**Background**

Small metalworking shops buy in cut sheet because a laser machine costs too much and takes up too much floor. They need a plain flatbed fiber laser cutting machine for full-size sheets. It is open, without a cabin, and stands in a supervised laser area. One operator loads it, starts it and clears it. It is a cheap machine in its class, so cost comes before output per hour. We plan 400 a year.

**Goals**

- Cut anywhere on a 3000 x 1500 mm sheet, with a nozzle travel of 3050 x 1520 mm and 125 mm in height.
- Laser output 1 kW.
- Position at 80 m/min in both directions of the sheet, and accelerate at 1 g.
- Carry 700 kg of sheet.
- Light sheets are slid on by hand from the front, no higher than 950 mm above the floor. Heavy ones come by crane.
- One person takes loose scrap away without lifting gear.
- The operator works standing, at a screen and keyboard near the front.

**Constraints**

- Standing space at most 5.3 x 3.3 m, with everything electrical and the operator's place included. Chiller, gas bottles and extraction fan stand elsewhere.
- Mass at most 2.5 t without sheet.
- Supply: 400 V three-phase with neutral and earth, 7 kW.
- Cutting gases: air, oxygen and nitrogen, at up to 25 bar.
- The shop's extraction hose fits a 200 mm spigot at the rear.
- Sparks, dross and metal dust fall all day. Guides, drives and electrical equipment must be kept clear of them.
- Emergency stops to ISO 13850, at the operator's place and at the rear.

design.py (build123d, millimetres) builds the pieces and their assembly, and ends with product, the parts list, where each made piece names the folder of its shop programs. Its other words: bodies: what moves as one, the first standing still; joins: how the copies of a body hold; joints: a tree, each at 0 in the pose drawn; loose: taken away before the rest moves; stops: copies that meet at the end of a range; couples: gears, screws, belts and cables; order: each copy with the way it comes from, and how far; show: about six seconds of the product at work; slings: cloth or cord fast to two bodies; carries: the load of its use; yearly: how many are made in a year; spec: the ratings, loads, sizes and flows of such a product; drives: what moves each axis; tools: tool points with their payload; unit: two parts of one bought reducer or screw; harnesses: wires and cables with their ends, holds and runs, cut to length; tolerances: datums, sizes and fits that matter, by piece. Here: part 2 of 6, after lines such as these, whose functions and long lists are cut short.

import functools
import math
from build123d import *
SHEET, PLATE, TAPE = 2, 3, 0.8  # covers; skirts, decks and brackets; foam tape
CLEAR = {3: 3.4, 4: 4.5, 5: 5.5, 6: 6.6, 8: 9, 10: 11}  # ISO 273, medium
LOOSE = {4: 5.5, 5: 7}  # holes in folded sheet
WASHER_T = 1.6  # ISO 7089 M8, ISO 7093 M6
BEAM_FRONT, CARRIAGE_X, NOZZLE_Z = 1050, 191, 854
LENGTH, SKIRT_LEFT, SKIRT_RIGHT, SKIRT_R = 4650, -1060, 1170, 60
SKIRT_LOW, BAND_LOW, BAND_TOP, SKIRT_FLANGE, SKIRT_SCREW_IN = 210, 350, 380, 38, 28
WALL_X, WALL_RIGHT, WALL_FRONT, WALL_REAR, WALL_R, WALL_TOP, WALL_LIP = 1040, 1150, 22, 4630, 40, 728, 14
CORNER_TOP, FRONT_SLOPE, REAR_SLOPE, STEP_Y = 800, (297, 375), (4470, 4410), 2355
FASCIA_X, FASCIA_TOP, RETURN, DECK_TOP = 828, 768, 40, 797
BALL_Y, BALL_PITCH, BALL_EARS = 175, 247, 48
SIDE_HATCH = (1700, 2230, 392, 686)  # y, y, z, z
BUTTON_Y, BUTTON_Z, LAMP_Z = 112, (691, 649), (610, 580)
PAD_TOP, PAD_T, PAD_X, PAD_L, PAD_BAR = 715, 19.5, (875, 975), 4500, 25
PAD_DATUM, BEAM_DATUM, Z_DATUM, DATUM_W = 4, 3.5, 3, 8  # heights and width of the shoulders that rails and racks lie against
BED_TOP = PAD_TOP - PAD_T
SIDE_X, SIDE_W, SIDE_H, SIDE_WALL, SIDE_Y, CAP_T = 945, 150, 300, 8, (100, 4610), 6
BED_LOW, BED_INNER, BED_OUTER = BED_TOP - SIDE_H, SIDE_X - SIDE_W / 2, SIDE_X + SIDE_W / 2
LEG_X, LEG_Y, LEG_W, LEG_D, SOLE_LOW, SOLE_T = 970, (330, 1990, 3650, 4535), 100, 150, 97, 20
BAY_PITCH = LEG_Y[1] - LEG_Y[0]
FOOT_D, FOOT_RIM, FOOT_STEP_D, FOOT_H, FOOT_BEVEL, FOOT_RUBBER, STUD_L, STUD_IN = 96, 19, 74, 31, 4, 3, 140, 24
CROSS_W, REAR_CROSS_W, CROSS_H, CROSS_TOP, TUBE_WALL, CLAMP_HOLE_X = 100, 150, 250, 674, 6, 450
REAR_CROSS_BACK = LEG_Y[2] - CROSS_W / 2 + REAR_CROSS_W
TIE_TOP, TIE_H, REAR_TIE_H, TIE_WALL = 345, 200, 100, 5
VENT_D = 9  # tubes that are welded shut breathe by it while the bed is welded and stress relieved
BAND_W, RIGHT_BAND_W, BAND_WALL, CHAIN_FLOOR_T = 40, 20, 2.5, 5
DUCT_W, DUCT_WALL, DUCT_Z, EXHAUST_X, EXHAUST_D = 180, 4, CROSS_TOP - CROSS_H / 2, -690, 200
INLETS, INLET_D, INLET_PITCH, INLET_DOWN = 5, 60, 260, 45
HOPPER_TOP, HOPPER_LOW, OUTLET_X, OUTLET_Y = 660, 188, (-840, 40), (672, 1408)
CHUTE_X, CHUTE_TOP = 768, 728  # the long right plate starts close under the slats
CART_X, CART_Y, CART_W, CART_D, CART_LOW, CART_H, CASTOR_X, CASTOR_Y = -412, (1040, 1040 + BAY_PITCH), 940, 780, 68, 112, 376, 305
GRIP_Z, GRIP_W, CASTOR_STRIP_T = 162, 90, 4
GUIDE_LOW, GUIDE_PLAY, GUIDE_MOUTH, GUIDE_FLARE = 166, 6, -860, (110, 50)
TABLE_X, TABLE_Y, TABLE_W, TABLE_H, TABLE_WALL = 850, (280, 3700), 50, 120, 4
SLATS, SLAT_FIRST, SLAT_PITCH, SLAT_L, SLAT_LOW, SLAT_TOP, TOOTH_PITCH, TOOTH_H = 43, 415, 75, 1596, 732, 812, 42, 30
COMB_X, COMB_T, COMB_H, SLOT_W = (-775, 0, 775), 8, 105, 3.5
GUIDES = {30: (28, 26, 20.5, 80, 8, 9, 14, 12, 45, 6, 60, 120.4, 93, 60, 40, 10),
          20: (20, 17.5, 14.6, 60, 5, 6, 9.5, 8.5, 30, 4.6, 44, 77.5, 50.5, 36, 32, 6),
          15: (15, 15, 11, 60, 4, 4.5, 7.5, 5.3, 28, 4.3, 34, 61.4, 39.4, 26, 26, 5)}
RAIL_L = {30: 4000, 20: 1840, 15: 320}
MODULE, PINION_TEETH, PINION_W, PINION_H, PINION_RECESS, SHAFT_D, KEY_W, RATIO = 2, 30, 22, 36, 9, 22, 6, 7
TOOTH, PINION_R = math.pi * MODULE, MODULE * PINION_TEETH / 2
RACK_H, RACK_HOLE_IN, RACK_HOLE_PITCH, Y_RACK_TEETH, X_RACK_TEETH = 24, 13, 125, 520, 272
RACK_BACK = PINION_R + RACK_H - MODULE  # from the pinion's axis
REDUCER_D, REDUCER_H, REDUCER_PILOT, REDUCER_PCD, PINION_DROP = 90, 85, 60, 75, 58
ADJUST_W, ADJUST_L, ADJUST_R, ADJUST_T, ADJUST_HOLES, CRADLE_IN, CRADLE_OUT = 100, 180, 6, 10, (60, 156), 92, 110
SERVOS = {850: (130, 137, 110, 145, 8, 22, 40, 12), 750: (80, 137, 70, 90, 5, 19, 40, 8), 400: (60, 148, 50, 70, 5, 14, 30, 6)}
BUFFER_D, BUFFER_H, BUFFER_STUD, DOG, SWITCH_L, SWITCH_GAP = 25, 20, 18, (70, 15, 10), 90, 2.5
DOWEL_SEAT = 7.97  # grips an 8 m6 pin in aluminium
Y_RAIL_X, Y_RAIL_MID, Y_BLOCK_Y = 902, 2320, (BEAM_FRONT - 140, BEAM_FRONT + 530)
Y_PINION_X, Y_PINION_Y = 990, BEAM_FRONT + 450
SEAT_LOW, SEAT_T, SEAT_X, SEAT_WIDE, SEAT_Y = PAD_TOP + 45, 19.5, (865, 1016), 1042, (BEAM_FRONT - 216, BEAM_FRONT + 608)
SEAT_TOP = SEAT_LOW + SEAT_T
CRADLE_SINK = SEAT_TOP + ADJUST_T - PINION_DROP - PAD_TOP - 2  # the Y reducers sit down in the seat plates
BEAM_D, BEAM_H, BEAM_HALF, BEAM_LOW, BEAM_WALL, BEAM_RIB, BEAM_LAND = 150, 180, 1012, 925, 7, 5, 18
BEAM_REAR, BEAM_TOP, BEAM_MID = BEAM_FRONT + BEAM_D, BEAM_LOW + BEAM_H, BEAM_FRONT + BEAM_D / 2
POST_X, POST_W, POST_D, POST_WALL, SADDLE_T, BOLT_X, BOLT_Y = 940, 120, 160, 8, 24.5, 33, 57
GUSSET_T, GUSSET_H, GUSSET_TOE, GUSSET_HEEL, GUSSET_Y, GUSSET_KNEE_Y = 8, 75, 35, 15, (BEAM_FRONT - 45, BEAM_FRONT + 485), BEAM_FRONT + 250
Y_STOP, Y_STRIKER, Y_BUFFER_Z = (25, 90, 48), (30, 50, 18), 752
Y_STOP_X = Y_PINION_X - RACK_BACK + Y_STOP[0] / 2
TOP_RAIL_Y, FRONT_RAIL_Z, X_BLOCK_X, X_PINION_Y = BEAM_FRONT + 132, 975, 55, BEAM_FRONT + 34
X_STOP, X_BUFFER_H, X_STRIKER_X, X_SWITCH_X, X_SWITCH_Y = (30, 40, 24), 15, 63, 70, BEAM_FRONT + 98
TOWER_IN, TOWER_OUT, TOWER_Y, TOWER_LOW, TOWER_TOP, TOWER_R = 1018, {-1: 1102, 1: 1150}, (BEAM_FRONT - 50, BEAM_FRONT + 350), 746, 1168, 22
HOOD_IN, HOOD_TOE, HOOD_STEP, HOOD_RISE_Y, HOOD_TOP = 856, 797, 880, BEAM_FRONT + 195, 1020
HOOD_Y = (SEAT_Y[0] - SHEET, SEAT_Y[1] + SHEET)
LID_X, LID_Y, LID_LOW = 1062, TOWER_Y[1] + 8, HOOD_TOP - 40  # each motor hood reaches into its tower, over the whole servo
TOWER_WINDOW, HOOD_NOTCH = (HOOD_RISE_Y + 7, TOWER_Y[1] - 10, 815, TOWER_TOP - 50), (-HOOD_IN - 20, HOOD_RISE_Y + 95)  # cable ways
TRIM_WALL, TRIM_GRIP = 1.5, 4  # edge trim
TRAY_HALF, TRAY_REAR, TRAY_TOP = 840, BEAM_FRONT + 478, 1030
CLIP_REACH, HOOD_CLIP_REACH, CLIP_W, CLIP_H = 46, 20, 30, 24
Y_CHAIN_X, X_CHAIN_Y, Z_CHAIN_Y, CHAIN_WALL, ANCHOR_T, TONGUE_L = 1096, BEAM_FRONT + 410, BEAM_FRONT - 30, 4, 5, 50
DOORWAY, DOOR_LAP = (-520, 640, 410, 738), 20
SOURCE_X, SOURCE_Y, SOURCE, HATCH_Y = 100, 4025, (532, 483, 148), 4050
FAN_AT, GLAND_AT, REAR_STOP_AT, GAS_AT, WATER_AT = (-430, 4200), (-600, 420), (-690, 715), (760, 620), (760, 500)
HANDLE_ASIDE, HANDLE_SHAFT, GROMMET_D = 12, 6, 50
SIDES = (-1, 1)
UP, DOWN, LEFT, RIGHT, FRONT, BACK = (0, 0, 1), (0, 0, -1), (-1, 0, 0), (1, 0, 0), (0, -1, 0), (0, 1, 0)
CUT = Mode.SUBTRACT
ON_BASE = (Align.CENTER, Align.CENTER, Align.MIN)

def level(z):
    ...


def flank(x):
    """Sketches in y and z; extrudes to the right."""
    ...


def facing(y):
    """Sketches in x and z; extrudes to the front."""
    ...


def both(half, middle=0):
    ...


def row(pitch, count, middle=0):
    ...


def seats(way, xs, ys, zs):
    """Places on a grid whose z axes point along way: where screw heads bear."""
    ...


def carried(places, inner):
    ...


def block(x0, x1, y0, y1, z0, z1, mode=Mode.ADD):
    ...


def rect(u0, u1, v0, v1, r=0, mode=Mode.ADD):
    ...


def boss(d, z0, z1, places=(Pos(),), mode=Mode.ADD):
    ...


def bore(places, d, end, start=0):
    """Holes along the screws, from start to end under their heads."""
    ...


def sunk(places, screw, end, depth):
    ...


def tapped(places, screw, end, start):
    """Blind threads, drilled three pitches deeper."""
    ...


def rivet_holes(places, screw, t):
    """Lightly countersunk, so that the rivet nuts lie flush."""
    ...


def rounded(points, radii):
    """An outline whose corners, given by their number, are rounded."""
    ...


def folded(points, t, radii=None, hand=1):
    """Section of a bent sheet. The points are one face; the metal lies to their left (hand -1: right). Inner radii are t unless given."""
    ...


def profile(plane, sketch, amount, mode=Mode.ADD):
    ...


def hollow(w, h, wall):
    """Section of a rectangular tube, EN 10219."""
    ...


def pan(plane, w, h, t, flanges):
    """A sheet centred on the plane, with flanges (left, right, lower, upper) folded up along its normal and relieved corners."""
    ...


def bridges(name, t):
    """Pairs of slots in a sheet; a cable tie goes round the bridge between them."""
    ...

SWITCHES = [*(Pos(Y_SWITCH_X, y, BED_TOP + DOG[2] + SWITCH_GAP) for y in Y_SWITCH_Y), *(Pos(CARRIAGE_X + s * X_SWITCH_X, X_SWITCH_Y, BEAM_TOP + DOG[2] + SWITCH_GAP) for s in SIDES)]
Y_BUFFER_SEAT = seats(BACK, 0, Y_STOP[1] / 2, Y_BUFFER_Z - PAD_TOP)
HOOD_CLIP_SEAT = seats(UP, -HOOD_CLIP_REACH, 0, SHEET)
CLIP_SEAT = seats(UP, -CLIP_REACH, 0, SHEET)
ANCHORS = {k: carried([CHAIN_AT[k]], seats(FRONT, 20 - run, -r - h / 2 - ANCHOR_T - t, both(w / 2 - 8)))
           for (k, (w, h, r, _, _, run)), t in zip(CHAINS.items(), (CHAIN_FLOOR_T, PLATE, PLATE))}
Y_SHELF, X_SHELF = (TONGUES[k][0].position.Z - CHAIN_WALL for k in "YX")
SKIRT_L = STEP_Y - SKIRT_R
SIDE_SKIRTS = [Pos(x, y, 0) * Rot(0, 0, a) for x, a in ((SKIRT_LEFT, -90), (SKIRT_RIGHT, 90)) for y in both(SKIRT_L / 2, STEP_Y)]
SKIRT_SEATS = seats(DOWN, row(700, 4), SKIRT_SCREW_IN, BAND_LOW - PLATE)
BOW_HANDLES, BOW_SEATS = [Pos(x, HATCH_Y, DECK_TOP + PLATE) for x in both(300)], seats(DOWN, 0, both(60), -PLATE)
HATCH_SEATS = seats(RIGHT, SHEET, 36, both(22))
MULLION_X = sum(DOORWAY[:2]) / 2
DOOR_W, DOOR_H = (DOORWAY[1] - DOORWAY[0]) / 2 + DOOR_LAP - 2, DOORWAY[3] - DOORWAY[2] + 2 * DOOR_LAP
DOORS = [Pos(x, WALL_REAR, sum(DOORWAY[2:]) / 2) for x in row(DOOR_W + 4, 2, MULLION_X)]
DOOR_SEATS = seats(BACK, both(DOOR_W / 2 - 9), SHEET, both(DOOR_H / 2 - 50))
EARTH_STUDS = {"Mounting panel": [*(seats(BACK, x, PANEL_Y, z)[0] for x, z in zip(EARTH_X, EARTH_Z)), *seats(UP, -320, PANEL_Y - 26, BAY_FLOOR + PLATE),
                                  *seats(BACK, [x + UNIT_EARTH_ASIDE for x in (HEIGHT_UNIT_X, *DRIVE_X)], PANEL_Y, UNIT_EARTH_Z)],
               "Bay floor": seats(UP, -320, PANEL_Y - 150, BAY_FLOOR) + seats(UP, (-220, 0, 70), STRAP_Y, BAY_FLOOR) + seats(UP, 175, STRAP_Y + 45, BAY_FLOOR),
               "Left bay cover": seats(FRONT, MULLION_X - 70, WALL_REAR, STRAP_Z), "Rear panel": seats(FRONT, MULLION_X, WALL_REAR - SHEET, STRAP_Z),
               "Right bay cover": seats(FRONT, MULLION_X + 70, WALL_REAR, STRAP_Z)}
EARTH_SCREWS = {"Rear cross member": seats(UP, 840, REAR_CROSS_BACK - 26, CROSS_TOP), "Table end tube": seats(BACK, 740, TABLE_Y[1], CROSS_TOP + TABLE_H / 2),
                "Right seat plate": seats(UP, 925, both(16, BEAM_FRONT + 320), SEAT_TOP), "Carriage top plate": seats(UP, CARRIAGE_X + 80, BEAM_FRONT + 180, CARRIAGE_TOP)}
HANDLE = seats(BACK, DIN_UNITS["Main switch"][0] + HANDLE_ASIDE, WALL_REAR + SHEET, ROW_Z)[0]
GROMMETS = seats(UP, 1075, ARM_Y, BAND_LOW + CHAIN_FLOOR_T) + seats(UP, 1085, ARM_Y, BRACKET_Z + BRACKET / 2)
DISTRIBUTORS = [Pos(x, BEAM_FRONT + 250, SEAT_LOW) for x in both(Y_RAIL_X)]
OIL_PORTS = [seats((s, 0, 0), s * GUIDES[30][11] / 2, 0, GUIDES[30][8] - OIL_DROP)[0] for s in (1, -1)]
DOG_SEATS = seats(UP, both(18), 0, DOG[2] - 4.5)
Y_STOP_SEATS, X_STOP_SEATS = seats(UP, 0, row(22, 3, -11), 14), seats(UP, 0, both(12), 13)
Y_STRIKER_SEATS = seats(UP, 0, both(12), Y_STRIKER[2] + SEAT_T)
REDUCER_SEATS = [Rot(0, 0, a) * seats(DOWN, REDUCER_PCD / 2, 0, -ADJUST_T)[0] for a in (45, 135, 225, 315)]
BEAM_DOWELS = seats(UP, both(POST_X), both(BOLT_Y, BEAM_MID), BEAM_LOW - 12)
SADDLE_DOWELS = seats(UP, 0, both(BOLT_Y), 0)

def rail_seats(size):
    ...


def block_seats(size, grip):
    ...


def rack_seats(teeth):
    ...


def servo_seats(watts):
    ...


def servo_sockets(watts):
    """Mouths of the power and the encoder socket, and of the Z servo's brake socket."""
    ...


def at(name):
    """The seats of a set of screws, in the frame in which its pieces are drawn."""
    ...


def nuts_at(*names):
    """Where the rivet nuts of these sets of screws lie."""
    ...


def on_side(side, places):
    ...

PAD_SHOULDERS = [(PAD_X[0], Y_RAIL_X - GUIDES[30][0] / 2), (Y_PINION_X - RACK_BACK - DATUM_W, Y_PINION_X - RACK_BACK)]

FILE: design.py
def rail_pad(side, end):
    """Rail and rack are pushed against its shoulders, and the bellows slide on it."""
    length = (Y_RAIL_MID, (sum(SIDE_Y) + end * PAD_L) / 2)  # two butted lengths a side, milled as one on the bed
    with BuildPart() as pad:
        block(side * PAD_X[0], side * PAD_X[1], *length, BED_TOP, PAD_TOP)
        for x0, x1 in PAD_SHOULDERS:
            block(side * x0, side * x1, *length, PAD_TOP, PAD_TOP + PAD_DATUM)
        for screws, d in (("Y rail", 8), ("Y stop", 8), ("Y rack", 6)):
            bore(on_side(side, at(screws)), d, 40)
    return pad.part


def make_left_rail_pad():
    return rail_pad(-1, -1)


def make_left_rear_rail_pad():
    return rail_pad(-1, 1)


def make_right_rail_pad():
    return rail_pad(1, -1)


def make_right_rear_rail_pad():
    return rail_pad(1, 1)


def cross_member(ducts, w=CROSS_W, exhaust=False):
    front, back = -CROSS_W / 2, w - CROSS_W / 2
    with BuildPart() as member:
        profile(flank(-BED_INNER), Pos((front + back) / 2, CROSS_TOP - CROSS_H / 2) * hollow(w, CROSS_H, TUBE_WALL), 2 * BED_INNER)
        bore(seats(UP, both(TABLE_X - TABLE_W / 2), 0, CROSS_TOP), 6, TUBE_WALL)
        for s in ducts:
            with BuildSketch(facing(front if s < 0 else back)), Locations((0, DUCT_Z)):
                RectangleRounded(DUCT_W - 12, DUCT_W - 12, 20, rotation=45)
            extrude(amount=s * TUBE_WALL, mode=CUT)
        if ducts:
            bore(seats(BACK, both(CLAMP_HOLE_X), back, CROSS_TOP - CROSS_H / 2), CLEAR[6], w)  # hold the tube on the mill
        else:
            bore(seats(DOWN, 0, 0, CROSS_TOP - CROSS_H), VENT_D, TUBE_WALL)
        if exhaust:
            bore(seats(BACK, EXHAUST_X, back, DUCT_Z), EXHAUST_D - 10, TUBE_WALL)
            bore(carried([Pos(0, -LEG_Y[2], 0)], EARTH_SCREWS["Rear cross member"]), 5, TUBE_WALL)
    return member.part


def make_front_cross_member():
    return cross_member(())


def make_middle_cross_member():
    return cross_member(SIDES)


def make_rear_cross_member():
    """It leads the fume across to the exhaust pipe."""
    return cross_member((-1,), REAR_CROSS_W, exhaust=True)


def leg_tie(high):
    with BuildPart() as tie:
        profile(flank(LEG_W / 2 - LEG_X), Pos(0, -high / 2) * hollow(CROSS_W, high, TIE_WALL), 2 * LEG_X - LEG_W)
        bore(seats(DOWN, 0, 0, -high), VENT_D, TIE_WALL)
    return tie.part


def make_leg_tie():
    return leg_tie(TIE_H)


def make_rear_leg_tie():
    return leg_tie(REAR_TIE_H)


def make_leg():
    with BuildPart() as leg:
        profile(level(0), hollow(LEG_W, LEG_D, TUBE_WALL), BED_LOW - SOLE_LOW - SOLE_T)
    return leg.part


def make_sole_plate():
    with BuildPart() as sole:
        with BuildSketch():
            RectangleRounded(LEG_W, LEG_D, 2 * TUBE_WALL)
            Circle(10, mode=CUT)  # M20
        extrude(amount=SOLE_T)
    return sole.part


def make_foot_pad():
    with BuildPart() as pad:
        with BuildSketch(Plane.XZ):
            Polygon((10, 0), (FOOT_D / 2 - 1, 0), (FOOT_D / 2, 1), (FOOT_D / 2, FOOT_RIM - FOOT_BEVEL), (FOOT_D / 2 - FOOT_BEVEL, FOOT_RIM), (FOOT_STEP_D / 2, FOOT_RIM),
                    (FOOT_STEP_D / 2, FOOT_H - FOOT_BEVEL), (FOOT_STEP_D / 2 - FOOT_BEVEL, FOOT_H), (10, FOOT_H), align=None)
        revolve(axis=Axis.Z)
    return pad.part


def band(plane, middle, w, length, *skirts):
    with BuildPart() as tube:
        profile(plane, Pos(middle, (BAND_LOW + BAND_TOP) / 2) * hollow(w, BAND_TOP - BAND_LOW, BAND_WALL), length)
        if skirts:
            rivet_holes(nuts_at(*skirts), 4, BAND_WALL)
    return tube.part


def make_front_band_tube():
    return band(flank(SKIRT_LEFT + SKIRT_R), BAND_W / 2, BAND_W, SKIRT_RIGHT - SKIRT_LEFT - 2 * SKIRT_R, "front skirt", "corner skirt")


def make_rear_band_tube():
    return band(flank(-BED_OUTER), LENGTH - BAND_W / 2, BAND_W, 2 * BED_OUTER, "rear skirt")


def make_left_band_tube():
    return band(facing(LENGTH), SKIRT_LEFT + BAND_W / 2, BAND_W, LENGTH - SKIRT_R, "left skirt")


def make_right_band_tube():
    return band(facing(LENGTH), SKIRT_RIGHT - RIGHT_BAND_W / 2, RIGHT_BAND_W, LENGTH - SKIRT_R)


def make_band_corner():
    with BuildPart() as corner:
        with BuildSketch():
            Circle(SKIRT_R)
            rect(0, SKIRT_R, -SKIRT_R, 0, mode=Mode.INTERSECT)
        extrude(amount=BAND_TOP - BAND_LOW)
    return corner.part


def make_chain_floor():
    with BuildPart() as floor:
        block(BED_OUTER, SKIRT_RIGHT - RIGHT_BAND_W, SKIRT_R, LENGTH, BAND_LOW, BAND_LOW + CHAIN_FLOOR_T)
        bore(at("right skirt"), 4, PLATE + CHAIN_FLOOR_T)
        bore(at("Y anchor"), CLEAR[5], CHAIN_FLOOR_T)
        bore(GROMMETS[:1], GROMMET_D, CHAIN_FLOOR_T)  # console cables
        bridges("Chain floor", CHAIN_FLOOR_T)
    return floor.part


def make_wall_rest():
    """Carries and backs the lower edge of a right-hand wall."""
    with BuildPart() as rest:
        with BuildSketch(facing(COMB_T / 2)):
            low, back = BAND_LOW + CHAIN_FLOOR_T - BAND_TOP, -SHEET - 1
            Polygon((-19, low), (0, low), (0, 0), (back, 0), (back, 8), (back - 4, 14), (-19, 14), align=None)
        extrude(amount=COMB_T)
    return rest.part


def make_fume_duct():
    """It stands on one corner: scrap slides off its ridge, and dust drops out of the inlets underneath."""
    with BuildPart() as duct:
        profile(facing((BAY_PITCH - CROSS_W) / 2), hollow(DUCT_W, DUCT_W, DUCT_WALL), BAY_PITCH - CROSS_W)
        along = row(INLET_PITCH, INLETS)
        bore(seats(RIGHT, DUCT_W / 2, along, -INLET_DOWN) + seats(DOWN, INLET_DOWN, along, -DUCT_W / 2), INLET_D, DUCT_WALL)
    return duct.part


def hopper_sides():
    """Plane and corners of each plate's inner face: front, right, rear, left."""
    drop = HOPPER_TOP - HOPPER_LOW
    walls = (-BED_INNER, LEG_Y[0] + CROSS_W / 2, LEG_Y[1] - CROSS_W / 2)
    x0, y0, y1 = (w + math.copysign(SHEET * drop / math.hypot(drop, o - w), o - w) for w, o in zip(walls, (OUTLET_X[0], *OUTLET_Y)))
    x1 = OUTLET_X[1] + (CHUTE_X - OUTLET_X[1]) * drop / (CHUTE_TOP - HOPPER_LOW)
    rim = [Vector(x, y, HOPPER_TOP) for x, y in ((x0, y0), (x1, y0), (x1, y1), (x0, y1))]
    out = [Vector(OUTLET_X[i], OUTLET_Y[j], HOPPER_LOW) for i, j in ((0, 0), (1, 0), (1, 1), (0, 1))]
    quads = [(rim[k], rim[(k + 1) % 4], out[(k + 1) % 4], out[k]) for k in range(4)]
    return [(Plane((a + b) / 2, x_dir=b - a, z_dir=(b - a).cross(d - a)), (a, b, c, d)) for a, b, c, d in quads]


def hopper_plate(k):
    plane, corners = hopper_sides()[k]
    outline, fall = [tuple(plane.to_local_coords(c))[:2] for c in corners], -plane.y_dir.Z
    with BuildPart() as plate:
        with BuildSketch():
            Polygon(*outline, align=None)
            if k == 1:
                rect(outline[0][0], outline[1][0], 0, (HOPPER_TOP - CHUTE_TOP) / fall)
            if k % 2 == 0:
                half = (DUCT_W + 2 * SHEET) / math.sqrt(2)
                with Locations((-plane.origin.X * plane.x_dir.X, (HOPPER_TOP - DUCT_Z) / fall)):
                    Polygon((half, 0), (0, half / fall), (-half, 0), (0, -half / fall), align=None, mode=CUT)
        extrude(amount=-SHEET)
    return plate.part


def make_hopper_front():
    return hopper_plate(0)


def make_hopper_right():
    return hopper_plate(1)


def make_hopper_rear():
    return hopper_plate(2)


def make_hopper_left():
    return hopper_plate(3)


def make_cart_guide():
    """Hangs round a hopper's outlet: its flared mouth leads the cart in, and its back stops it."""
    def underside(k, x, y):
        plane = hopper_sides()[k][0].offset(-SHEET)
        return (plane.origin - Vector(x, y, 0)).dot(plane.z_dir) / plane.z_dir.Z

    (y0, y1), back, knee = both(CART_D / 2 + GUIDE_PLAY, CART_Y[0]), CART_X + CART_W / 2, GUIDE_MOUTH + GUIDE_FLARE[0]
    plan = [(GUIDE_MOUTH, y0 - GUIDE_FLARE[1]), (knee, y0), (back, y0), (back, y1), (knee, y1), (GUIDE_MOUTH, y1 + GUIDE_FLARE[1])]
    with BuildPart() as guide:
        profile(level(GUIDE_LOW), folded(plan, PLATE, hand=-1), underside(1, back, y0) - GUIDE_LOW)
        for k, s, y in ((0, -1, y0), (2, 1, y1)):
            block(knee + 20, back - 25, y, y + s * PLATE, GUIDE_LOW, underside(k, knee, y))
    return guide.part


def make_scrap_cart():
    with BuildPart() as cart:
        pan(level(0), CART_W, CART_D, SHEET, (CART_H,) * 4)
        bore(seats(UP, both(CASTOR_X), both(CASTOR_Y), SHEET), CLEAR[10], SHEET)
    return cart.part


def make_castor_strip():
    with BuildPart() as strip:
        with BuildSketch():
            RectangleRounded(CART_W - 12, 80, 4)
            with GridLocations(2 * CASTOR_X, 1, 2, 1):
                Circle(CLEAR[10] / 2, mode=CUT)
        extrude(amount=CASTOR_STRIP_T)
    return strip.part


def make_cart_grip():
    with BuildPart() as grip:
        profile(facing(CART_D / 2 - 10), folded([(-GRIP_W, 16), (-GRIP_W, 0), (0, 0), (0, 16)], SHEET), CART_D - 20)
        with BuildSketch():
            rect(-GRIP_W + 22, -25, *both(80), 15)
        extrude(amount=SHEET, mode=CUT)
    return grip.part


# Table

def make_table_side_tube():
    with BuildPart() as tube:
        profile(facing(TABLE_Y[1]), Pos(0, TABLE_H / 2) * hollow(TABLE_W, TABLE_H, TABLE_WALL), TABLE_Y[1] - TABLE_Y[0])
        bore(seats(UP, 0, LEG_Y[:3], TABLE_H), 24, TABLE_WALL)  # way for screw and key
        bore(seats(UP, 0, LEG_Y[:3], TABLE_WALL), 7.5, TABLE_WALL)
    return tube.part


def make_table_end_tube():
    with BuildPart() as tube:
        profile(flank(TABLE_W - TABLE_X), Pos(0, TABLE_H / 2) * hollow(TABLE_W, TABLE_H, TABLE_WALL), 2 * (TABLE_X - TABLE_W))
        bore(seats(UP, row(500, 4), 0, TABLE_H), 4, TABLE_WALL)
        bore(carried([Pos(0, TABLE_W / 2 - TABLE_Y[1], -CROSS_TOP)], EARTH_SCREWS["Table end tube"]), 5, TABLE_WALL)
    return tube.part


def make_slat_comb():
    """Its slots clear the thickest sheet, so that every slat stands on their floors and lifts out by hand."""
    deep = COMB_H - SLAT_LOW + CROSS_TOP
    flank_line = [(SLOT_W / 2, 0), (SLOT_W / 2, deep - 3), (SLOT_W / 2 + 1.5, deep)]
    with BuildPart() as comb:
        with BuildSketch(flank(-COMB_T / 2)):
            rect(TABLE_Y[0] + TABLE_W, TABLE_Y[1] - TABLE_W, 0, COMB_H)
            with Locations(*[(SLAT_FIRST + k * SLAT_PITCH, SLAT_LOW - CROSS_TOP) for k in range(SLATS)]):
                Polygon(*flank_line, *[(-u, v) for u, v in flank_line[::-1]], align=None, mode=CUT)
        extrude(amount=COMB_T)
    return comb.part


def make_cross_ridge():
    """Sheds scrap off the middle cross member, between two combs."""
    length = COMB_X[2] - COMB_T
    with BuildPart() as ridge:
        profile(flank(-length / 2), folded([(-CROSS_W / 2, 0), (0, CROSS_W / 2), (CROSS_W / 2, 0)], PLATE, hand=-1), length)
    return ridge.part


def make_ball_gusset():
    """Carries the deck right under a ball transfer, from the table's front tube."""
    (y0, y1), top = both(17, BALL_Y), CROSS_TOP + TABLE_H
    with BuildPart() as gusset:
        outline = [(TABLE_Y[0], CROSS_TOP + 10), (TABLE_Y[0], top - 12), (y1 + 3, top - 12), (y1, top), (y0, top), (y0, top - 25)]
        profile(flank(-CAP_T / 2), rounded(outline, {2: 3, 5: 6}), CAP_T)
    return gusset.part


def make_slat():
    high, half = SLAT_TOP - SLAT_LOW, TOOTH_PITCH / 2 - 2
    teeth = [(x + dx, high - dz) for x in row(TOOTH_PITCH, SLAT_L // TOOTH_PITCH) for dx, dz in ((-half, TOOTH_H), (-1, 0), (1, 0), (half, TOOTH_H))]
    with BuildPart() as slat:
        with BuildSketch(facing(PLATE / 2)):
            Polygon((SLAT_L / 2, 0), (SLAT_L / 2, high - TOOTH_H), *teeth[::-1], (-SLAT_L / 2, high - TOOTH_H), (-SLAT_L / 2, 0), align=None)
        extrude(amount=PLATE)
    return slat.part


# Covers of the bed

def skirt_section():
    return folded([(SKIRT_FLANGE, BAND_LOW), (0, BAND_LOW), (0, SKIRT_LOW)], PLATE)


def make_side_skirt():
    with BuildPart() as skirt:
        profile(flank(0.5 - SKIRT_L / 2), skirt_section(), SKIRT_L - 1)
        bore(SKIRT_SEATS, LOOSE[4], PLATE)
        anchor = (SIDE_SKIRTS[3].inverse() * ANCHORS["Y"][0]).position.X
        block(*both(10, anchor), SKIRT_FLANGE - 14, SKIRT_FLANGE, BAND_LOW - PLATE, BAND_LOW, CUT)  # clears a screw of the chain anchor
    return skirt.part


def cornered_skirt(side, x, screws):
    """Runs from the seam round one front corner; the flanges end ahead of the curve."""
    start, end = FASCIA_X + side * 0.5, x - side * (SKIRT_R + 12)
    with BuildPart() as skirt:
        profile(level(SKIRT_LOW), folded([(end + side * PLATE, 0), (x, 0), (x, SKIRT_R)], PLATE, {1: SKIRT_R - PLATE - 2}, side), BAND_LOW - SKIRT_LOW)
        block(end, end + side * PLATE, 0, PLATE, SKIRT_LOW + 3 * PLATE, BAND_LOW - 3 * PLATE)
        profile(flank(start), skirt_section(), end - start)
        bore(screws, LOOSE[4], PLATE)
    return skirt.part


def make_front_skirt():
    return cornered_skirt(-1, SKIRT_LEFT, at("front skirt"))


def make_corner_skirt():
    return cornered_skirt(1, SKIRT_RIGHT, at("corner skirt"))


def make_rear_skirt():
    with BuildPart() as skirt:
        section = folded([(LENGTH - SKIRT_FLANGE, BAND_LOW), (LENGTH, BAND_LOW), (LENGTH, SKIRT_LOW)], PLATE, hand=-1)
        profile(flank(SKIRT_LEFT + BAND_W), section, SKIRT_RIGHT - SKIRT_LEFT - 2 * BAND_W)
        block(SKIRT_LEFT + PLATE + 0.5, SKIRT_RIGHT - PLATE - 0.5, LENGTH - PLATE, LENGTH, SKIRT_LOW + 3 * PLATE, BAND_LOW - 3 * PLATE)
        bore(at("rear skirt"), LOOSE[4], PLATE)
    return skirt.part


def wall_panel(side, end, x):
    """A corner cover with half a flank. end is -1 at the front and 1 at the rear."""
    y, (high, low) = (WALL_FRONT, FRONT_SLOPE) if end < 0 else (WALL_REAR, REAR_SLOPE)
    seam, root = STEP_Y + end * 0.5, WALL_TOP - 3 * SHEET
    lip = [(x - WALL_LIP, WALL_TOP)] if x == WALL_X else [(WALL_X - SHEET, WALL_TOP), (WALL_X - SHEET, BED_TOP + 4)]
    with BuildPart() as wall:
        plan = [(side * FASCIA_X, y - end * RETURN), (side * FASCIA_X, y), (side * x, y), (side * x, seam)]
        profile(level(BAND_TOP), folded(plan, SHEET, {2: WALL_R - SHEET}, -side * end), CORNER_TOP - BAND_TOP)
        with BuildSketch(flank(side * x)):
            Polygon((high, CORNER_TOP), (low, WALL_TOP), (low, root), (seam, root), (seam, CORNER_TOP), align=None)
        extrude(amount=2 * SHEET, both=True, mode=CUT)
        section = folded([(side * u, v) for u, v in [(x, root), (x, WALL_TOP), *lip]], SHEET, hand=side)
        profile(facing(seam), section, seam - low + end * PLATE)
        rivet_holes(on_side(side, nuts_at("fascia" if end < 0 else "rear panel")), 4, SHEET)
    return wall.part


def make_front_left_wall():
    return wall_panel(-1, -1, WALL_X)


def make_front_right_wall():
    with BuildPart() as wall:
        add(wall_panel(1, -1, WALL_RIGHT))
        with BuildSketch(flank(WALL_RIGHT)):
            rect(*SIDE_HATCH, 6)
        extrude(amount=-SHEET, mode=CUT)
        bore(seats(RIGHT, WALL_RIGHT, BUTTON_Y, BUTTON_Z), 22.5, SHEET)  # IEC 60947-5-1
        bore(seats(RIGHT, WALL_RIGHT, BUTTON_Y, LAMP_Z), 10.5, SHEET)
    return wall.part


def make_rear_left_wall():
    return wall_panel(-1, 1, WALL_X)


def make_rear_right_wall():
    return wall_panel(1, 1, WALL_X)


def corner_cap(w, depth):
    with BuildPart() as cap:
        profile(level(-SHEET / 2), rounded([(0, 0), (w, 0), (w, depth), (0, depth)], {0: SHEET, 1: WALL_R - SHEET}), SHEET)
    return cap.part


def make_left_corner_cap():
    return corner_cap(WALL_X - FASCIA_X - 2 * SHEET, FRONT_SLOPE[0] - WALL_FRONT - SHEET)


def make_right_corner_cap():
    return corner_cap(WALL_RIGHT - FASCIA_X - 2 * SHEET, FRONT_SLOPE[0] - WALL_FRONT - SHEET)


def make_rear_corner_cap():
    return corner_cap(WALL_X - FASCIA_X - 2 * SHEET, WALL_REAR - SHEET - REAR_SLOPE[0])


def make_cover_angle():
    with BuildPart() as angle:
        profile(facing(CLIP_W / 2), folded([(-CLIP_REACH - 12, 0), (0, 0), (0, CLIP_H)], SHEET), CLIP_W)
        bore(CLIP_SEAT, LOOSE[5], SHEET)
    return angle.part


def make_fascia():
    with BuildPart() as fascia:
        pan(Plane((0, WALL_FRONT, (BAND_TOP + FASCIA_TOP) / 2), x_dir=LEFT, z_dir=BACK), 2 * FASCIA_X, FASCIA_TOP - BAND_TOP, SHEET, (RETURN, RETURN, 16, 20))
        bore(at("fascia"), LOOSE[4], SHEET)
    return fascia.part


def make_rear_panel():
    with BuildPart() as panel:
        pan(Plane((0, WALL_REAR, (BAND_TOP + FASCIA_TOP) / 2), x_dir=RIGHT, z_dir=FRONT), 2 * FASCIA_X, FASCIA_TOP - BAND_TOP, SHEET, (RETURN, RETURN, 16, 20))
        with BuildSketch(facing(WALL_REAR)):
            rect(DOORWAY[0], MULLION_X - DOOR_LAP - 2, *DOORWAY[2:], 8)
            rect(MULLION_X + DOOR_LAP + 2, DOORWAY[1], *DOORWAY[2:], 8)
            for centre, d in (((EXHAUST_X, DUCT_Z), EXHAUST_D + 6), (GLAND_AT, 25.5), (REAR_STOP_AT, 22.5)):
                with Locations(centre):
                    Circle(d / 2)
            with Locations(GAS_AT, WATER_AT):
                SlotOverall(104, 24)
        extrude(amount=SHEET, mode=CUT)
        bore(at("rear panel"), LOOSE[4], SHEET)
        bore(at("manifold"), CLEAR[5], SHEET)
        rivet_holes(nuts_at("door"), 4, SHEET)
        bore(EARTH_STUDS["Rear panel"], 5, SHEET)
    return panel.part


def cover_stud(k):
    return carried([DOORS[k].inverse()], EARTH_STUDS[f"{('Left', 'Right')[k]} bay cover"])


def bay_cover(k):
    with BuildPart() as door:
        with BuildSketch(facing(SHEET)):
            RectangleRounded(DOOR_W, DOOR_H, 6)
            if k:  # the air leaves behind the drives
                with GridLocations(20, 110, 16, 2):
                    SlotOverall(90, 5, rotation=90, mode=CUT)
        extrude(amount=SHEET)
        bore(DOOR_SEATS, LOOSE[4], SHEET)
        bore(cover_stud(k), 5, SHEET)
    return door.part


def make_left_bay_cover():
    with BuildPart() as door:
        add(bay_cover(0))
        bore([DOORS[0].inverse() * HANDLE], 22.5, SHEET)  # IEC 60947-5-1
    return door.part


def make_right_bay_cover():
    return bay_cover(1)


def make_side_hatch():
    y0, y1, z0, z1 = SIDE_HATCH
    with BuildPart() as hatch:
        with BuildSketch(flank(WALL_RIGHT)):
            rect(y0 + 1.5, y1 - 1.5, z0 + 1.5, z1 - 1.5, 5)
            with Locations(((y0 + y1) / 2, (z0 + z1) / 2)), GridLocations(36, 1, 7, 1):
                SlotOverall(200, 2.5, rotation=90, mode=CUT)
            with Locations((y0 + 75, (z0 + z1) / 2)):
                SlotOverall(90, 28, rotation=90, mode=CUT)  # finger grip
        extrude(amount=-SHEET)
        bore(at("side hatch"), LOOSE[4], SHEET)
    return hatch.part


def make_hatch_strip():
    with BuildPart() as strip:
        with BuildSketch(flank(-SHEET)):
            rect(-20, 50, *both(130), 4)
        extrude(amount=SHEET)
        rivet_holes(carried(HATCH_SEATS, [Pos(0, 0, -SHEET)]), 4, SHEET)
    return strip.part


def make_front_deck():
    with BuildPart() as deck:
        edge = WALL_FRONT + 2 * SHEET
        profile(flank(1 - FASCIA_X), folded([(TABLE_Y[0] + 42, DECK_TOP), (edge, DECK_TOP), (edge, FASCIA_TOP)], PLATE), 2 * FASCIA_X - 2)
        bore(at("front deck"), LOOSE[4], PLATE)
        rivet_holes(nuts_at("ball"), 4, PLATE)
    return deck.part


def make_rear_deck():
    with BuildPart() as deck:
        edge = WALL_REAR - 2 * SHEET
        profile(flank(1 - FASCIA_X), folded([(edge, FASCIA_TOP), (edge, DECK_TOP), (TABLE_Y[1] - 42, DECK_TOP)], PLATE), 2 * FASCIA_X - 2)
        block(*both(TABLE_X), TABLE_Y[1] - 42, REAR_SLOPE[0] - SHEET, DECK_TOP - PLATE, DECK_TOP)
        with BuildSketch(level(DECK_TOP)):
            rect(*both(500), *both(280, HATCH_Y), 20)
        extrude(amount=-PLATE, mode=CUT)
        bore(at("rear deck"), LOOSE[4], PLATE)
        rivet_holes(nuts_at("deck hatch"), 4, PLATE)
    return deck.part


def make_deck_rib():
    with BuildPart() as rib:
        block(*both(CAP_T / 2), REAR_CROSS_BACK + 6, WALL_REAR - 12, -25, 0)
    return rib.part


def make_deck_hatch():
    with BuildPart() as hatch:
        with BuildSketch(level(DECK_TOP)):
            rect(*both(524), *both(304, HATCH_Y), 10)
        extrude(amount=PLATE)
        bore(at("deck hatch"), LOOSE[4], PLATE)
        bore(at("bow handle"), CLEAR[5], PLATE)
    return hatch.part


def make_bow_handle():
    (y0, y1), high = (place.position.Y for place in BOW_SEATS), 36
    with BuildPart() as handle:
        with BuildLine(Plane.YZ) as bow:
            FilletPolyline((y0, 0), (y0, high), (y1, high), (y1, 0), radius=14)
        with BuildSketch(), Locations((0, y0)):
            Circle(5)
        sweep(path=bow.line)
        bore(BOW_SEATS, 5, PLATE + 12)
    return handle.part


# Guides and drives

def rail_section(size, play=0):
    w, h, waist = GUIDES[size][:3]
    half = [(w / 2, 0), (w / 2, 0.45 * h), (waist / 2, 0.58 * h), (waist / 2, 0.68 * h), (w / 2, 0.8 * h), (w / 2, h + play)]
    return rounded([(u + play, v) for u, v in half] + [(-u - play, v) for u, v in half[::-1]], {})


def make_rail(size):
    _, high, _, _, _, hole, head, sink = GUIDES[size][:8]
    with BuildPart() as rail:
        profile(flank(-RAIL_L[size] / 2), rail_section(size), RAIL_L[size])
        bore(rail_seats(size), hole, high)
        bore(rail_seats(size), head, 0, -sink)
    return rail.part


def make_rail_block(size):
    high, gap, w, length, steel, _, _, deep = GUIDES[size][8:]
    with BuildPart() as runner:
        block(*both(steel / 2), *both(w / 2), gap, high)
        block(*both(length / 2), *both(w / 2 - 1), gap, high - 1.5)  # end caps with wipers
        profile(flank(-length), rail_section(size, 0.05), 2 * length, CUT)
        bore(block_seats(size, 0), GUIDES[size][4], deep)
        if size == 30:
            bore(OIL_PORTS, 6, 8)
    return runner.part


def make_rack(teeth):
    slope, half, root = math.tan(math.radians(20)), teeth * TOOTH / 2, -1.25 * MODULE
    flanks = [(x + s * (TOOTH / 4 - 0.03 - v * slope), v) for x in row(TOOTH, teeth) for s, v in ((-1, root), (-1, MODULE), (1, MODULE), (1, root))]
    with BuildPart() as rack:
        with BuildSketch():
            Polygon((half, MODULE - RACK_H), (half, root), *flanks[::-1], (-half, root), (-half, MODULE - RACK_H), align=None)
        extrude(amount=RACK_H)
        sunk(rack_seats(teeth), 6, RACK_H, 7)
    return rack.part


def keyed(d, w, z0, z1, play=0, mode=Mode.ADD):
    """A shaft with its parallel key (DIN 6885), or the bore and keyway for it."""
    boss(d + play, z0, z1, mode=mode)
    block(0, d / 2 + 0.4 * w + 5 * play, *both((w + play) / 2), z0, z1, mode)


def make_pinion():
    base = PINION_R * math.cos(math.radians(20))

    def flank_point(r, k, s):
        roll, pitch_roll = math.acos(min(base / r, 1)), math.radians(20)
        angle = 2 * math.pi * k / PINION_TEETH + s * ((TOOTH / 4 - 0.03) / PINION_R + math.tan(pitch_roll) - pitch_roll - math.tan(roll) + roll)
        return r * math.cos(angle), r * math.sin(angle)

    root, tip = PINION_R - 1.25 * MODULE, PINION_R + MODULE
    with BuildPart() as pinion:  # straight teeth
        with BuildSketch():
            with BuildLine():
                for k in range(PINION_TEETH):
                    for s in SIDES:
                        ThreePointArc(*[flank_point(r, k, s) for r in (base, PINION_R, tip)])
                    Line(flank_point(tip, k, -1), flank_point(tip, k, 1))
                    Polyline(flank_point(base, k, 1), flank_point(root, k, 1), flank_point(root, k + 1, -1), flank_point(base, k + 1, -1))
            make_face()
        extrude(amount=PINION_W)
        boss(44, PINION_W, PINION_H)
        keyed(SHAFT_D, KEY_W, 0, PINION_H, 0.02, CUT)
        boss(34, 0, PINION_RECESS, mode=CUT)
    return pinion.part


def make_servo_stator(watts):
    flange, length, pilot, _, screw, shaft, _, thick = SERVOS[watts]
    with BuildPart() as stator:
        with BuildSketch():
            RectangleRounded(flange, flange, flange / 16)
        extrude(amount=length)
        chamfer(stator.edges().group_by(Axis.Z)[-1], 2)
        boss(pilot - 0.02, -3, 0)
        bore(servo_seats(watts), CLEAR[screw], thick)
        with Locations((0, 0, thick)), GridLocations(flange, flange, 2, 2):
            Box(flange * 0.38, flange * 0.38, length, align=ON_BASE, mode=CUT)
        boss(20, -13, 0, servo_sockets(watts))
        boss(shaft + 3.06, -3, length - 30, mode=CUT)  # bearings
        boss(flange * 0.55 + 1, 14.8, length - 49.8, mode=CUT)  # air gap
    return stator.part


def make_servo_rotor(watts):
    flange, length, _, _, _, shaft, reach, _ = SERVOS[watts]
    with BuildPart() as rotor:
        boss(flange * 0.55, 15, length - 50)
        boss(shaft + 3, -3, length - 32)
        boss(shaft, -reach, -3)
        if watts > 400:
            keyed(shaft, KEY_W, -reach, -8)
    return rotor.part


def make_reducer_housing(watts):
    flange, _, pilot, _, screw, _, _, thick = SERVOS[watts]
    with BuildPart() as housing:
        boss(REDUCER_D, 0, 55)
        boss(REDUCER_PILOT - 0.02, -8, 0)
        with BuildSketch(level(55)):
            RectangleRounded(max(flange, REDUCER_D), max(flange, REDUCER_D), 8)
        extrude(amount=REDUCER_H - 55)
        for d, z0, z1 in ((28.06, -8, 16), (62, 15.8, 36.2), (14, 36, 41), (38.06, 40.8, 80.2), (34, 80, REDUCER_H), (pilot, REDUCER_H - 3.5, REDUCER_H)):
            boss(d, z0, z1, mode=CUT)
        bore(REDUCER_SEATS, 6, ADJUST_T + 13)
        bore(carried([Pos(0, 0, REDUCER_H)], servo_seats(watts)), screw, thick + 16)
    return housing.part


def make_reducer_input(watts):
    with BuildPart() as hub:
        boss(38, 41, 80)
        boss(12, 24, 41)  # sun wheel
        keyed(SERVOS[watts][5], KEY_W, 44, 80, 0.02, CUT)
    return hub.part


def make_reducer_output():
    shoulder, end = PINION_H - PINION_DROP, PINION_RECESS + 1 - PINION_DROP
    with BuildPart() as carrier:
        boss(60, 16, 36)
        boss(28, shoulder, 16)
        keyed(SHAFT_D, KEY_W, end, shoulder)
        boss(13, 23, 36, mode=CUT)
        boss(6, end, end + 14, mode=CUT)
    return carrier.part


def reducer_plate(sink):
    """Its slots set the mesh of pinion and rack. The reducer stands so far below the ears."""
    with BuildPart() as plate:
        with BuildSketch(level(sink)):
            RectangleRounded(ADJUST_W, ADJUST_L, ADJUST_R)
            Circle(REDUCER_PILOT / 2, mode=CUT)
            with GridLocations(*ADJUST_HOLES, 2, 2):
                SlotOverall(CLEAR[8] + 4, CLEAR[8], mode=CUT)
        extrude(amount=-ADJUST_T - sink)
        if sink:
            block(*both(ADJUST_W), *both(CRADLE_IN / 2), 0, sink, CUT)
            for s in SIDES:
                block(*both(ADJUST_W), s * CRADLE_OUT / 2, s * ADJUST_L, -ADJUST_T, sink - ADJUST_T, CUT)
        chamfer(plate.edges().filter_by(GeomType.CIRCLE).group_by(SortBy.RADIUS)[-1].sort_by(Axis.Z)[-1], 0.5)
        bore(REDUCER_SEATS, CLEAR[6], ADJUST_T)
    return plate.part


def make_reducer_plate():
    return reducer_plate(0)


def make_reducer_cradle():
    return reducer_plate(CRADLE_SINK)


def make_y_stop_block():
    with BuildPart() as stop:
        Box(*Y_STOP, align=ON_BASE)
        sunk(Y_STOP_SEATS, 8, 14, Y_STOP[2])
        tapped(Y_BUFFER_SEAT, 6, BUFFER_STUD + 2, 0)
    return stop.part


def make_y_striker():
    with BuildPart() as striker:
        Box(*Y_STRIKER, align=ON_BASE)
        bore(Y_STRIKER_SEATS, 8, SEAT_T + Y_STRIKER[2])
    return striker.part

def make_x_stop_block():
    with BuildPart() as stop:
        Box(*X_STOP, align=ON_BASE)
        sunk(X_STOP_SEATS, 6, 13, X_STOP[2])
        bore(seats(RIGHT, X_STOP[0] / 2, 0, X_BUFFER_H), 6, X_STOP[0])
    return stop.part


def make_buffer():
    with BuildPart() as buffer:
        boss(BUFFER_D, 0, BUFFER_H)
        fillet(buffer.edges().sort_by(Axis.Z)[-1], 2)
        boss(6, -BUFFER_STUD, 0)
    return buffer.part


def make_switch_dog():
    with BuildPart() as dog:
        Box(*DOG, align=ON_BASE)
        sunk(DOG_SEATS, 4, DOG[2], DOG[2])
    return dog.part


def make_limit_switch():
    with BuildPart() as switch:
        boss(12, 0, SWITCH_L)
        boss(7, SWITCH_L, SWITCH_L + 5)
    return switch.part


# Gantry

TOP_SHOULDERS = [(X_PINION_Y + RACK_BACK, X_PINION_Y + RACK_BACK + DATUM_W / 2), (TOP_RAIL_Y + GUIDES[20][0] / 2, BEAM_REAR)]
FRONT_SHOULDER = both(DATUM_W / 2, FRONT_RAIL_Z - (GUIDES[20][0] + DATUM_W) / 2)


def beam_section():
    """The extrusion: four cells, with thick lands behind the rails, the rack and the bolts, and a shoulder for each rail and the rack."""
    y0, y1, z0, z1, mid_z = BEAM_FRONT + BEAM_WALL, BEAM_REAR - BEAM_WALL, BEAM_LOW + BEAM_WALL, BEAM_TOP - 14, BEAM_LOW + BEAM_H / 2
    with BuildSketch() as cells:
        rect(y0, y1, z0, z1)
        rect(*both(BEAM_RIB / 2, BEAM_MID), z0, z1, mode=CUT)
        rect(y0, y1, *both(BEAM_RIB / 2, mid_z), mode=CUT)
        rect(y0, BEAM_FRONT + BEAM_LAND, z0, FRONT_RAIL_Z + 18, mode=CUT)
        for s in SIDES:
            rect(*both(18, BEAM_MID + s * BOLT_Y), z0, BEAM_LOW + BEAM_LAND, mode=CUT)
        rect(y0, BEAM_MID - 39, z0, BEAM_LOW + 30, mode=CUT)
        rect(*both(14, BEAM_MID), BEAM_TOP - 23, z1, mode=CUT)
        fillet(cells.vertices(), 4)
    with BuildSketch() as section:
        rect(BEAM_FRONT, BEAM_REAR, BEAM_LOW, BEAM_TOP)
        for shoulder in TOP_SHOULDERS:
            rect(*shoulder, BEAM_TOP, BEAM_TOP + BEAM_DATUM)
        rect(BEAM_FRONT - BEAM_DATUM, BEAM_FRONT, *FRONT_SHOULDER)
        add(cells.sketch, mode=CUT)
    return section.sketch


def make_gantry_beam():
    with BuildPart() as beam:
        profile(flank(-BEAM_HALF), beam_section(), 2 * BEAM_HALF)
        front, rear = ([p for p in at("beam") if (p.position.Y - BEAM_MID) * s > 0] for s in SIDES)
        tapped(front, 10, SADDLE_T + BEAM_LAND, SADDLE_T)
        bore(rear, 10, SADDLE_T + BEAM_LAND)
        boss(DOWEL_SEAT, 12, 25, BEAM_DOWELS, CUT)
        with Locations(*carried(BEAM_DOWELS, [Pos(0, 0, 25)])):
            Cone(3.9, 0, 2.3, align=ON_BASE, mode=CUT)
        bore(at("X rail"), 5, 9 + BEAM_LAND)
        tapped(at("X rack"), 6, 32, 17)
        bore(at("X stop"), 6, 31)
        bore(at("X dog"), 4, 20)
        bore(at("tower")[3::4], 5, 18)
        bore(at("X tray"), 5, PLATE + BEAM_WALL)
    return beam.part


def seat_plate(side):
    with BuildPart() as plate:
        with BuildSketch(level(SEAT_LOW)):
            rect(side * SEAT_X[0], side * SEAT_X[1], *SEAT_Y, 4)
            rect(side * SEAT_X[0], side * SEAT_WIDE, *both(95, Y_PINION_Y), 2)
            rect(side * (Y_PINION_X - ADJUST_W / 2 - 4), side * (SEAT_WIDE + 60), *both(CRADLE_OUT / 2 + 1, Y_PINION_Y), 4, CUT)
            rect(*both(POST_W / 2 - 10, side * POST_X), *both(POST_D / 2 - 9, BEAM_MID), 10, CUT)  # way to the beam's bolts
        extrude(amount=SEAT_T)
        bore(on_side(side, at("Y block") + at("Y striker")), CLEAR[8], SEAT_T + WASHER_T)
        bore(on_side(side, at("reducer plate")[:8]), 8, 40)
        bore(on_side(side, at("tower")), 5, 30)
        bore(on_side(side, at("distributor")), CLEAR[5], SEAT_T)
        boss(14, 0, SEAT_T, on_side(side, DISTRIBUTORS), CUT)
        tapped(on_side(side, at("hood") + at("pinion guard") + at("Y chain bracket")), 5, 14, 0)
        if side > 0:
            boss(12, 0, SWITCH_L, SWITCHES[:2], CUT)  # M12 x 1
            bore(EARTH_SCREWS["Right seat plate"], 5, SEAT_T)
    return plate.part


def make_left_seat_plate():
    return seat_plate(-1)


def make_right_seat_plate():
    return seat_plate(1)


def make_seat_post():
    with BuildPart() as post:
        profile(level(0), hollow(POST_W, POST_D, POST_WALL), BEAM_LOW - SADDLE_T - SEAT_TOP)
    return post.part


def make_seat_gusset():
    """Stands on the seat plate against the post's inner wall, and carries the post's load out toward both rail blocks."""
    front, rear = GUSSET_Y
    with BuildPart() as gusset:
        outline = [(front, 0), (rear, 0), (rear, GUSSET_HEEL), (GUSSET_KNEE_Y, GUSSET_H), (BEAM_MID - POST_D / 2, GUSSET_H), (front, GUSSET_TOE)]
        profile(flank(-GUSSET_T / 2), rounded(outline, dict.fromkeys((2, 3, 4, 5), 6)), GUSSET_T)
    return gusset.part


def make_beam_saddle():
    with BuildPart() as saddle:
        with BuildSketch():
            RectangleRounded(POST_W + 24, POST_D + 20, 8)
        extrude(amount=-SADDLE_T)
        bore(seats(UP, both(BOLT_X), both(BOLT_Y), 0), CLEAR[10], SADDLE_T)
        bore(SADDLE_DOWELS, 8, SADDLE_T)
    return saddle.part


def make_x_chain_tray():
    with BuildPart() as tray:
        section = [(BEAM_REAR, TRAY_TOP - 55), (BEAM_REAR, TRAY_TOP), (TRAY_REAR, TRAY_TOP), (TRAY_REAR, TRAY_TOP + 35)]
        profile(flank(-TRAY_HALF), folded(section, PLATE, {1: 4, 2: 4}, -1), 2 * TRAY_HALF)
        bore(at("X tray"), LOOSE[5], PLATE)
        bore(at("X anchor"), CLEAR[5], PLATE)
        bridges("X chain tray", PLATE)
    return tray.part


def make_pinion_guard():
    """Shuts the gap over the left wall."""
    with BuildPart() as guard:
        with BuildSketch(flank(-SEAT_WIDE - SHEET)):
            rect(Y_PINION_Y - 95, Y_PINION_Y + 154, WALL_TOP + 4, SEAT_TOP, 4)
            rect(Y_PINION_Y - 154, Y_PINION_Y, WALL_TOP + 4, TOWER_LOW - 1, 4)
        extrude(amount=SHEET)
        bore(at("pinion guard"), CLEAR[5], SHEET)
    return guard.part


def make_y_chain_bracket():
    with BuildPart() as bracket:
        profile(facing(Y_PINION_Y - 50), folded([(SEAT_WIDE, SEAT_TOP), (SEAT_WIDE, Y_SHELF - PLATE), (Y_CHAIN_X + 50, Y_SHELF - PLATE)], PLATE), 45)
        block(SEAT_WIDE + 12, Y_CHAIN_X + 50, BEAM_FRONT + 345, Y_PINION_Y, Y_SHELF - PLATE, Y_SHELF)
        bore(at("Y chain bracket"), CLEAR[5], PLATE)
        bore(at("Y tongue"), CLEAR[5], CHAIN_WALL + PLATE)
    return bracket.part


HOOD_LINE = [(HOOD_Y[0], TOWER_LOW), (HOOD_Y[0], HOOD_TOE), (TOWER_Y[0], HOOD_TOE), (TOWER_Y[0], HOOD_STEP),
             (HOOD_RISE_Y, HOOD_STEP), (HOOD_RISE_Y, HOOD_TOP), (HOOD_Y[1], HOOD_TOP), (HOOD_Y[1], TOWER_LOW)]
TOWER_LINE = [(TOWER_Y[0], TOWER_LOW), (TOWER_Y[0], TOWER_TOP), (TOWER_Y[1], TOWER_TOP), (TOWER_Y[1], HOOD_TOP), (HOOD_Y[1], HOOD_TOP), (HOOD_Y[1], TOWER_LOW)]


def hood_strip(side, line):
    with BuildPart() as hood:
        profile(flank(side * HOOD_IN), folded(line, SHEET, hand=-1), side * (TOWER_IN - HOOD_IN - 0.5))
        block(*both(BUFFER_D / 2 + 4, side * Y_STOP_X), *HOOD_Y, TOWER_LOW, Y_BUFFER_Z + BUFFER_D / 2 + 4, CUT)  # the buffers meet the strikers
        bore(on_side(side, at("hood")), LOOSE[5], SHEET)
    return hood.part


def seat_hood(side):
    with BuildPart() as hood:
        add(hood_strip(side, HOOD_LINE[:5]))
        block(side * (POST_X - POST_W / 2 - 3), side * TOWER_IN, BEAM_MID - POST_D / 2 - 3, HOOD_RISE_Y, HOOD_STEP - SHEET, HOOD_STEP, CUT)
        bore(on_side(side, at("hood step")), LOOSE[4], SHEET)
    return hood.part


def make_hood_angle():
    with BuildPart() as angle:
        profile(facing(CLIP_W / 2), folded([(-HOOD_CLIP_REACH - 12, 0), (0, 0), (0, -CLIP_H)], SHEET, hand=-1), CLIP_W)
        rivet_holes(carried(HOOD_CLIP_SEAT, [Pos(0, 0, -SHEET)]), 4, SHEET)
    return angle.part


def make_left_seat_hood():
    return seat_hood(-1)


def make_right_seat_hood():
    return seat_hood(1)


def motor_hood(side):
    """With it off, the drive lifts straight out."""
    with BuildPart() as hood:
        add(hood_strip(side, HOOD_LINE[5:]))
        lid = folded([(LID_Y + 0.5, HOOD_TOP), (HOOD_Y[1], HOOD_TOP), (HOOD_Y[1], LID_LOW + 0.5)], SHEET, hand=-1)
        profile(flank(side * (TOWER_IN - 0.5)), lid, side * (LID_X - TOWER_IN))
    return hood.part


def make_left_motor_hood():
    with BuildPart() as hood:
        add(motor_hood(-1))
        block(HOOD_NOTCH[0], -TOWER_IN, HOOD_RISE_Y, HOOD_NOTCH[1], HOOD_TOP - SHEET, HOOD_TOP, CUT)
    return hood.part


def make_right_motor_hood():
    return motor_hood(1)


def edge_trim(plane, u0, u1, v0, v1, r):
    """Lines an opening in a sheet that lies on the plane."""
    with BuildPart() as trim:
        for start, thick, reach in ((-TRIM_WALL, TRIM_WALL, TRIM_GRIP), (0, SHEET, 0), (SHEET, TRIM_WALL, TRIM_GRIP)):
            with BuildSketch(plane.offset(start)):
                rect(u0 - reach, u1 + reach, v0 - reach, v1 + reach, r + reach)
                rect(u0 + TRIM_WALL, u1 - TRIM_WALL, v0 + TRIM_WALL, v1 - TRIM_WALL, max(r - TRIM_WALL, 0), CUT)
            extrude(amount=thick)
    return trim.part


def make_tower_edge_trim():
    return edge_trim(flank(TOWER_IN), *TOWER_WINDOW, 12)


def make_hood_edge_trim():
    with BuildPart() as trim:
        add(edge_trim(level(HOOD_TOP - SHEET), -TOWER_IN, HOOD_NOTCH[0], HOOD_RISE_Y, HOOD_NOTCH[1], 0))
        block(6 - TOWER_IN, -HOOD_IN, HOOD_RISE_Y + 6, HOOD_Y[1], *both(10, HOOD_TOP), Mode.INTERSECT)
    return trim.part


def make_seat_hood_cheek():
    outline = [*HOOD_LINE[:4], *((HOOD_RISE_Y - 1, z) for z in (HOOD_STEP, TOWER_LOW))]
    with BuildPart() as cheek:
        profile(flank(-SHEET / 2), rounded(outline, {1: 2 * SHEET, 2: SHEET, 3: 2 * SHEET}), SHEET)
    return cheek.part


def make_motor_hood_cheek():
    with BuildPart() as cheek:
        profile(flank(-SHEET / 2), rounded([(HOOD_RISE_Y, TOWER_LOW), *HOOD_LINE[5:]], {2: 2 * SHEET}), SHEET)
    return cheek.part


def make_spark_screen():
    """Shuts the motor's room toward the beam."""
    with BuildPart() as screen:
        with BuildSketch(facing(HOOD_RISE_Y + 0.5 + SHEET)):
            rect(*both((TOWER_IN - HOOD_IN) / 2 - 2), HOOD_STEP - 20, HOOD_TOP - SHEET)
        extrude(amount=SHEET)
    return screen.part


def tower_wrap(side, rear_low):
    with BuildPart() as wrap:
        section = folded([*TOWER_LINE[:-1], (HOOD_Y[1], rear_low)], SHEET, {1: TOWER_R - SHEET}, -1)
        profile(flank(side * (TOWER_IN + SHEET)), section, side * (TOWER_OUT[side] - TOWER_IN - 2 * SHEET))
        block(side * TOWER_IN, side * LID_X, LID_Y, HOOD_Y[1], LID_LOW, HOOD_TOP, CUT)
    return wrap.part


def make_left_tower():
    return tower_wrap(-1, TOWER_LOW)


def make_right_tower():
    return tower_wrap(1, CORNER_TOP)  # the Y chain passes under its rear edge
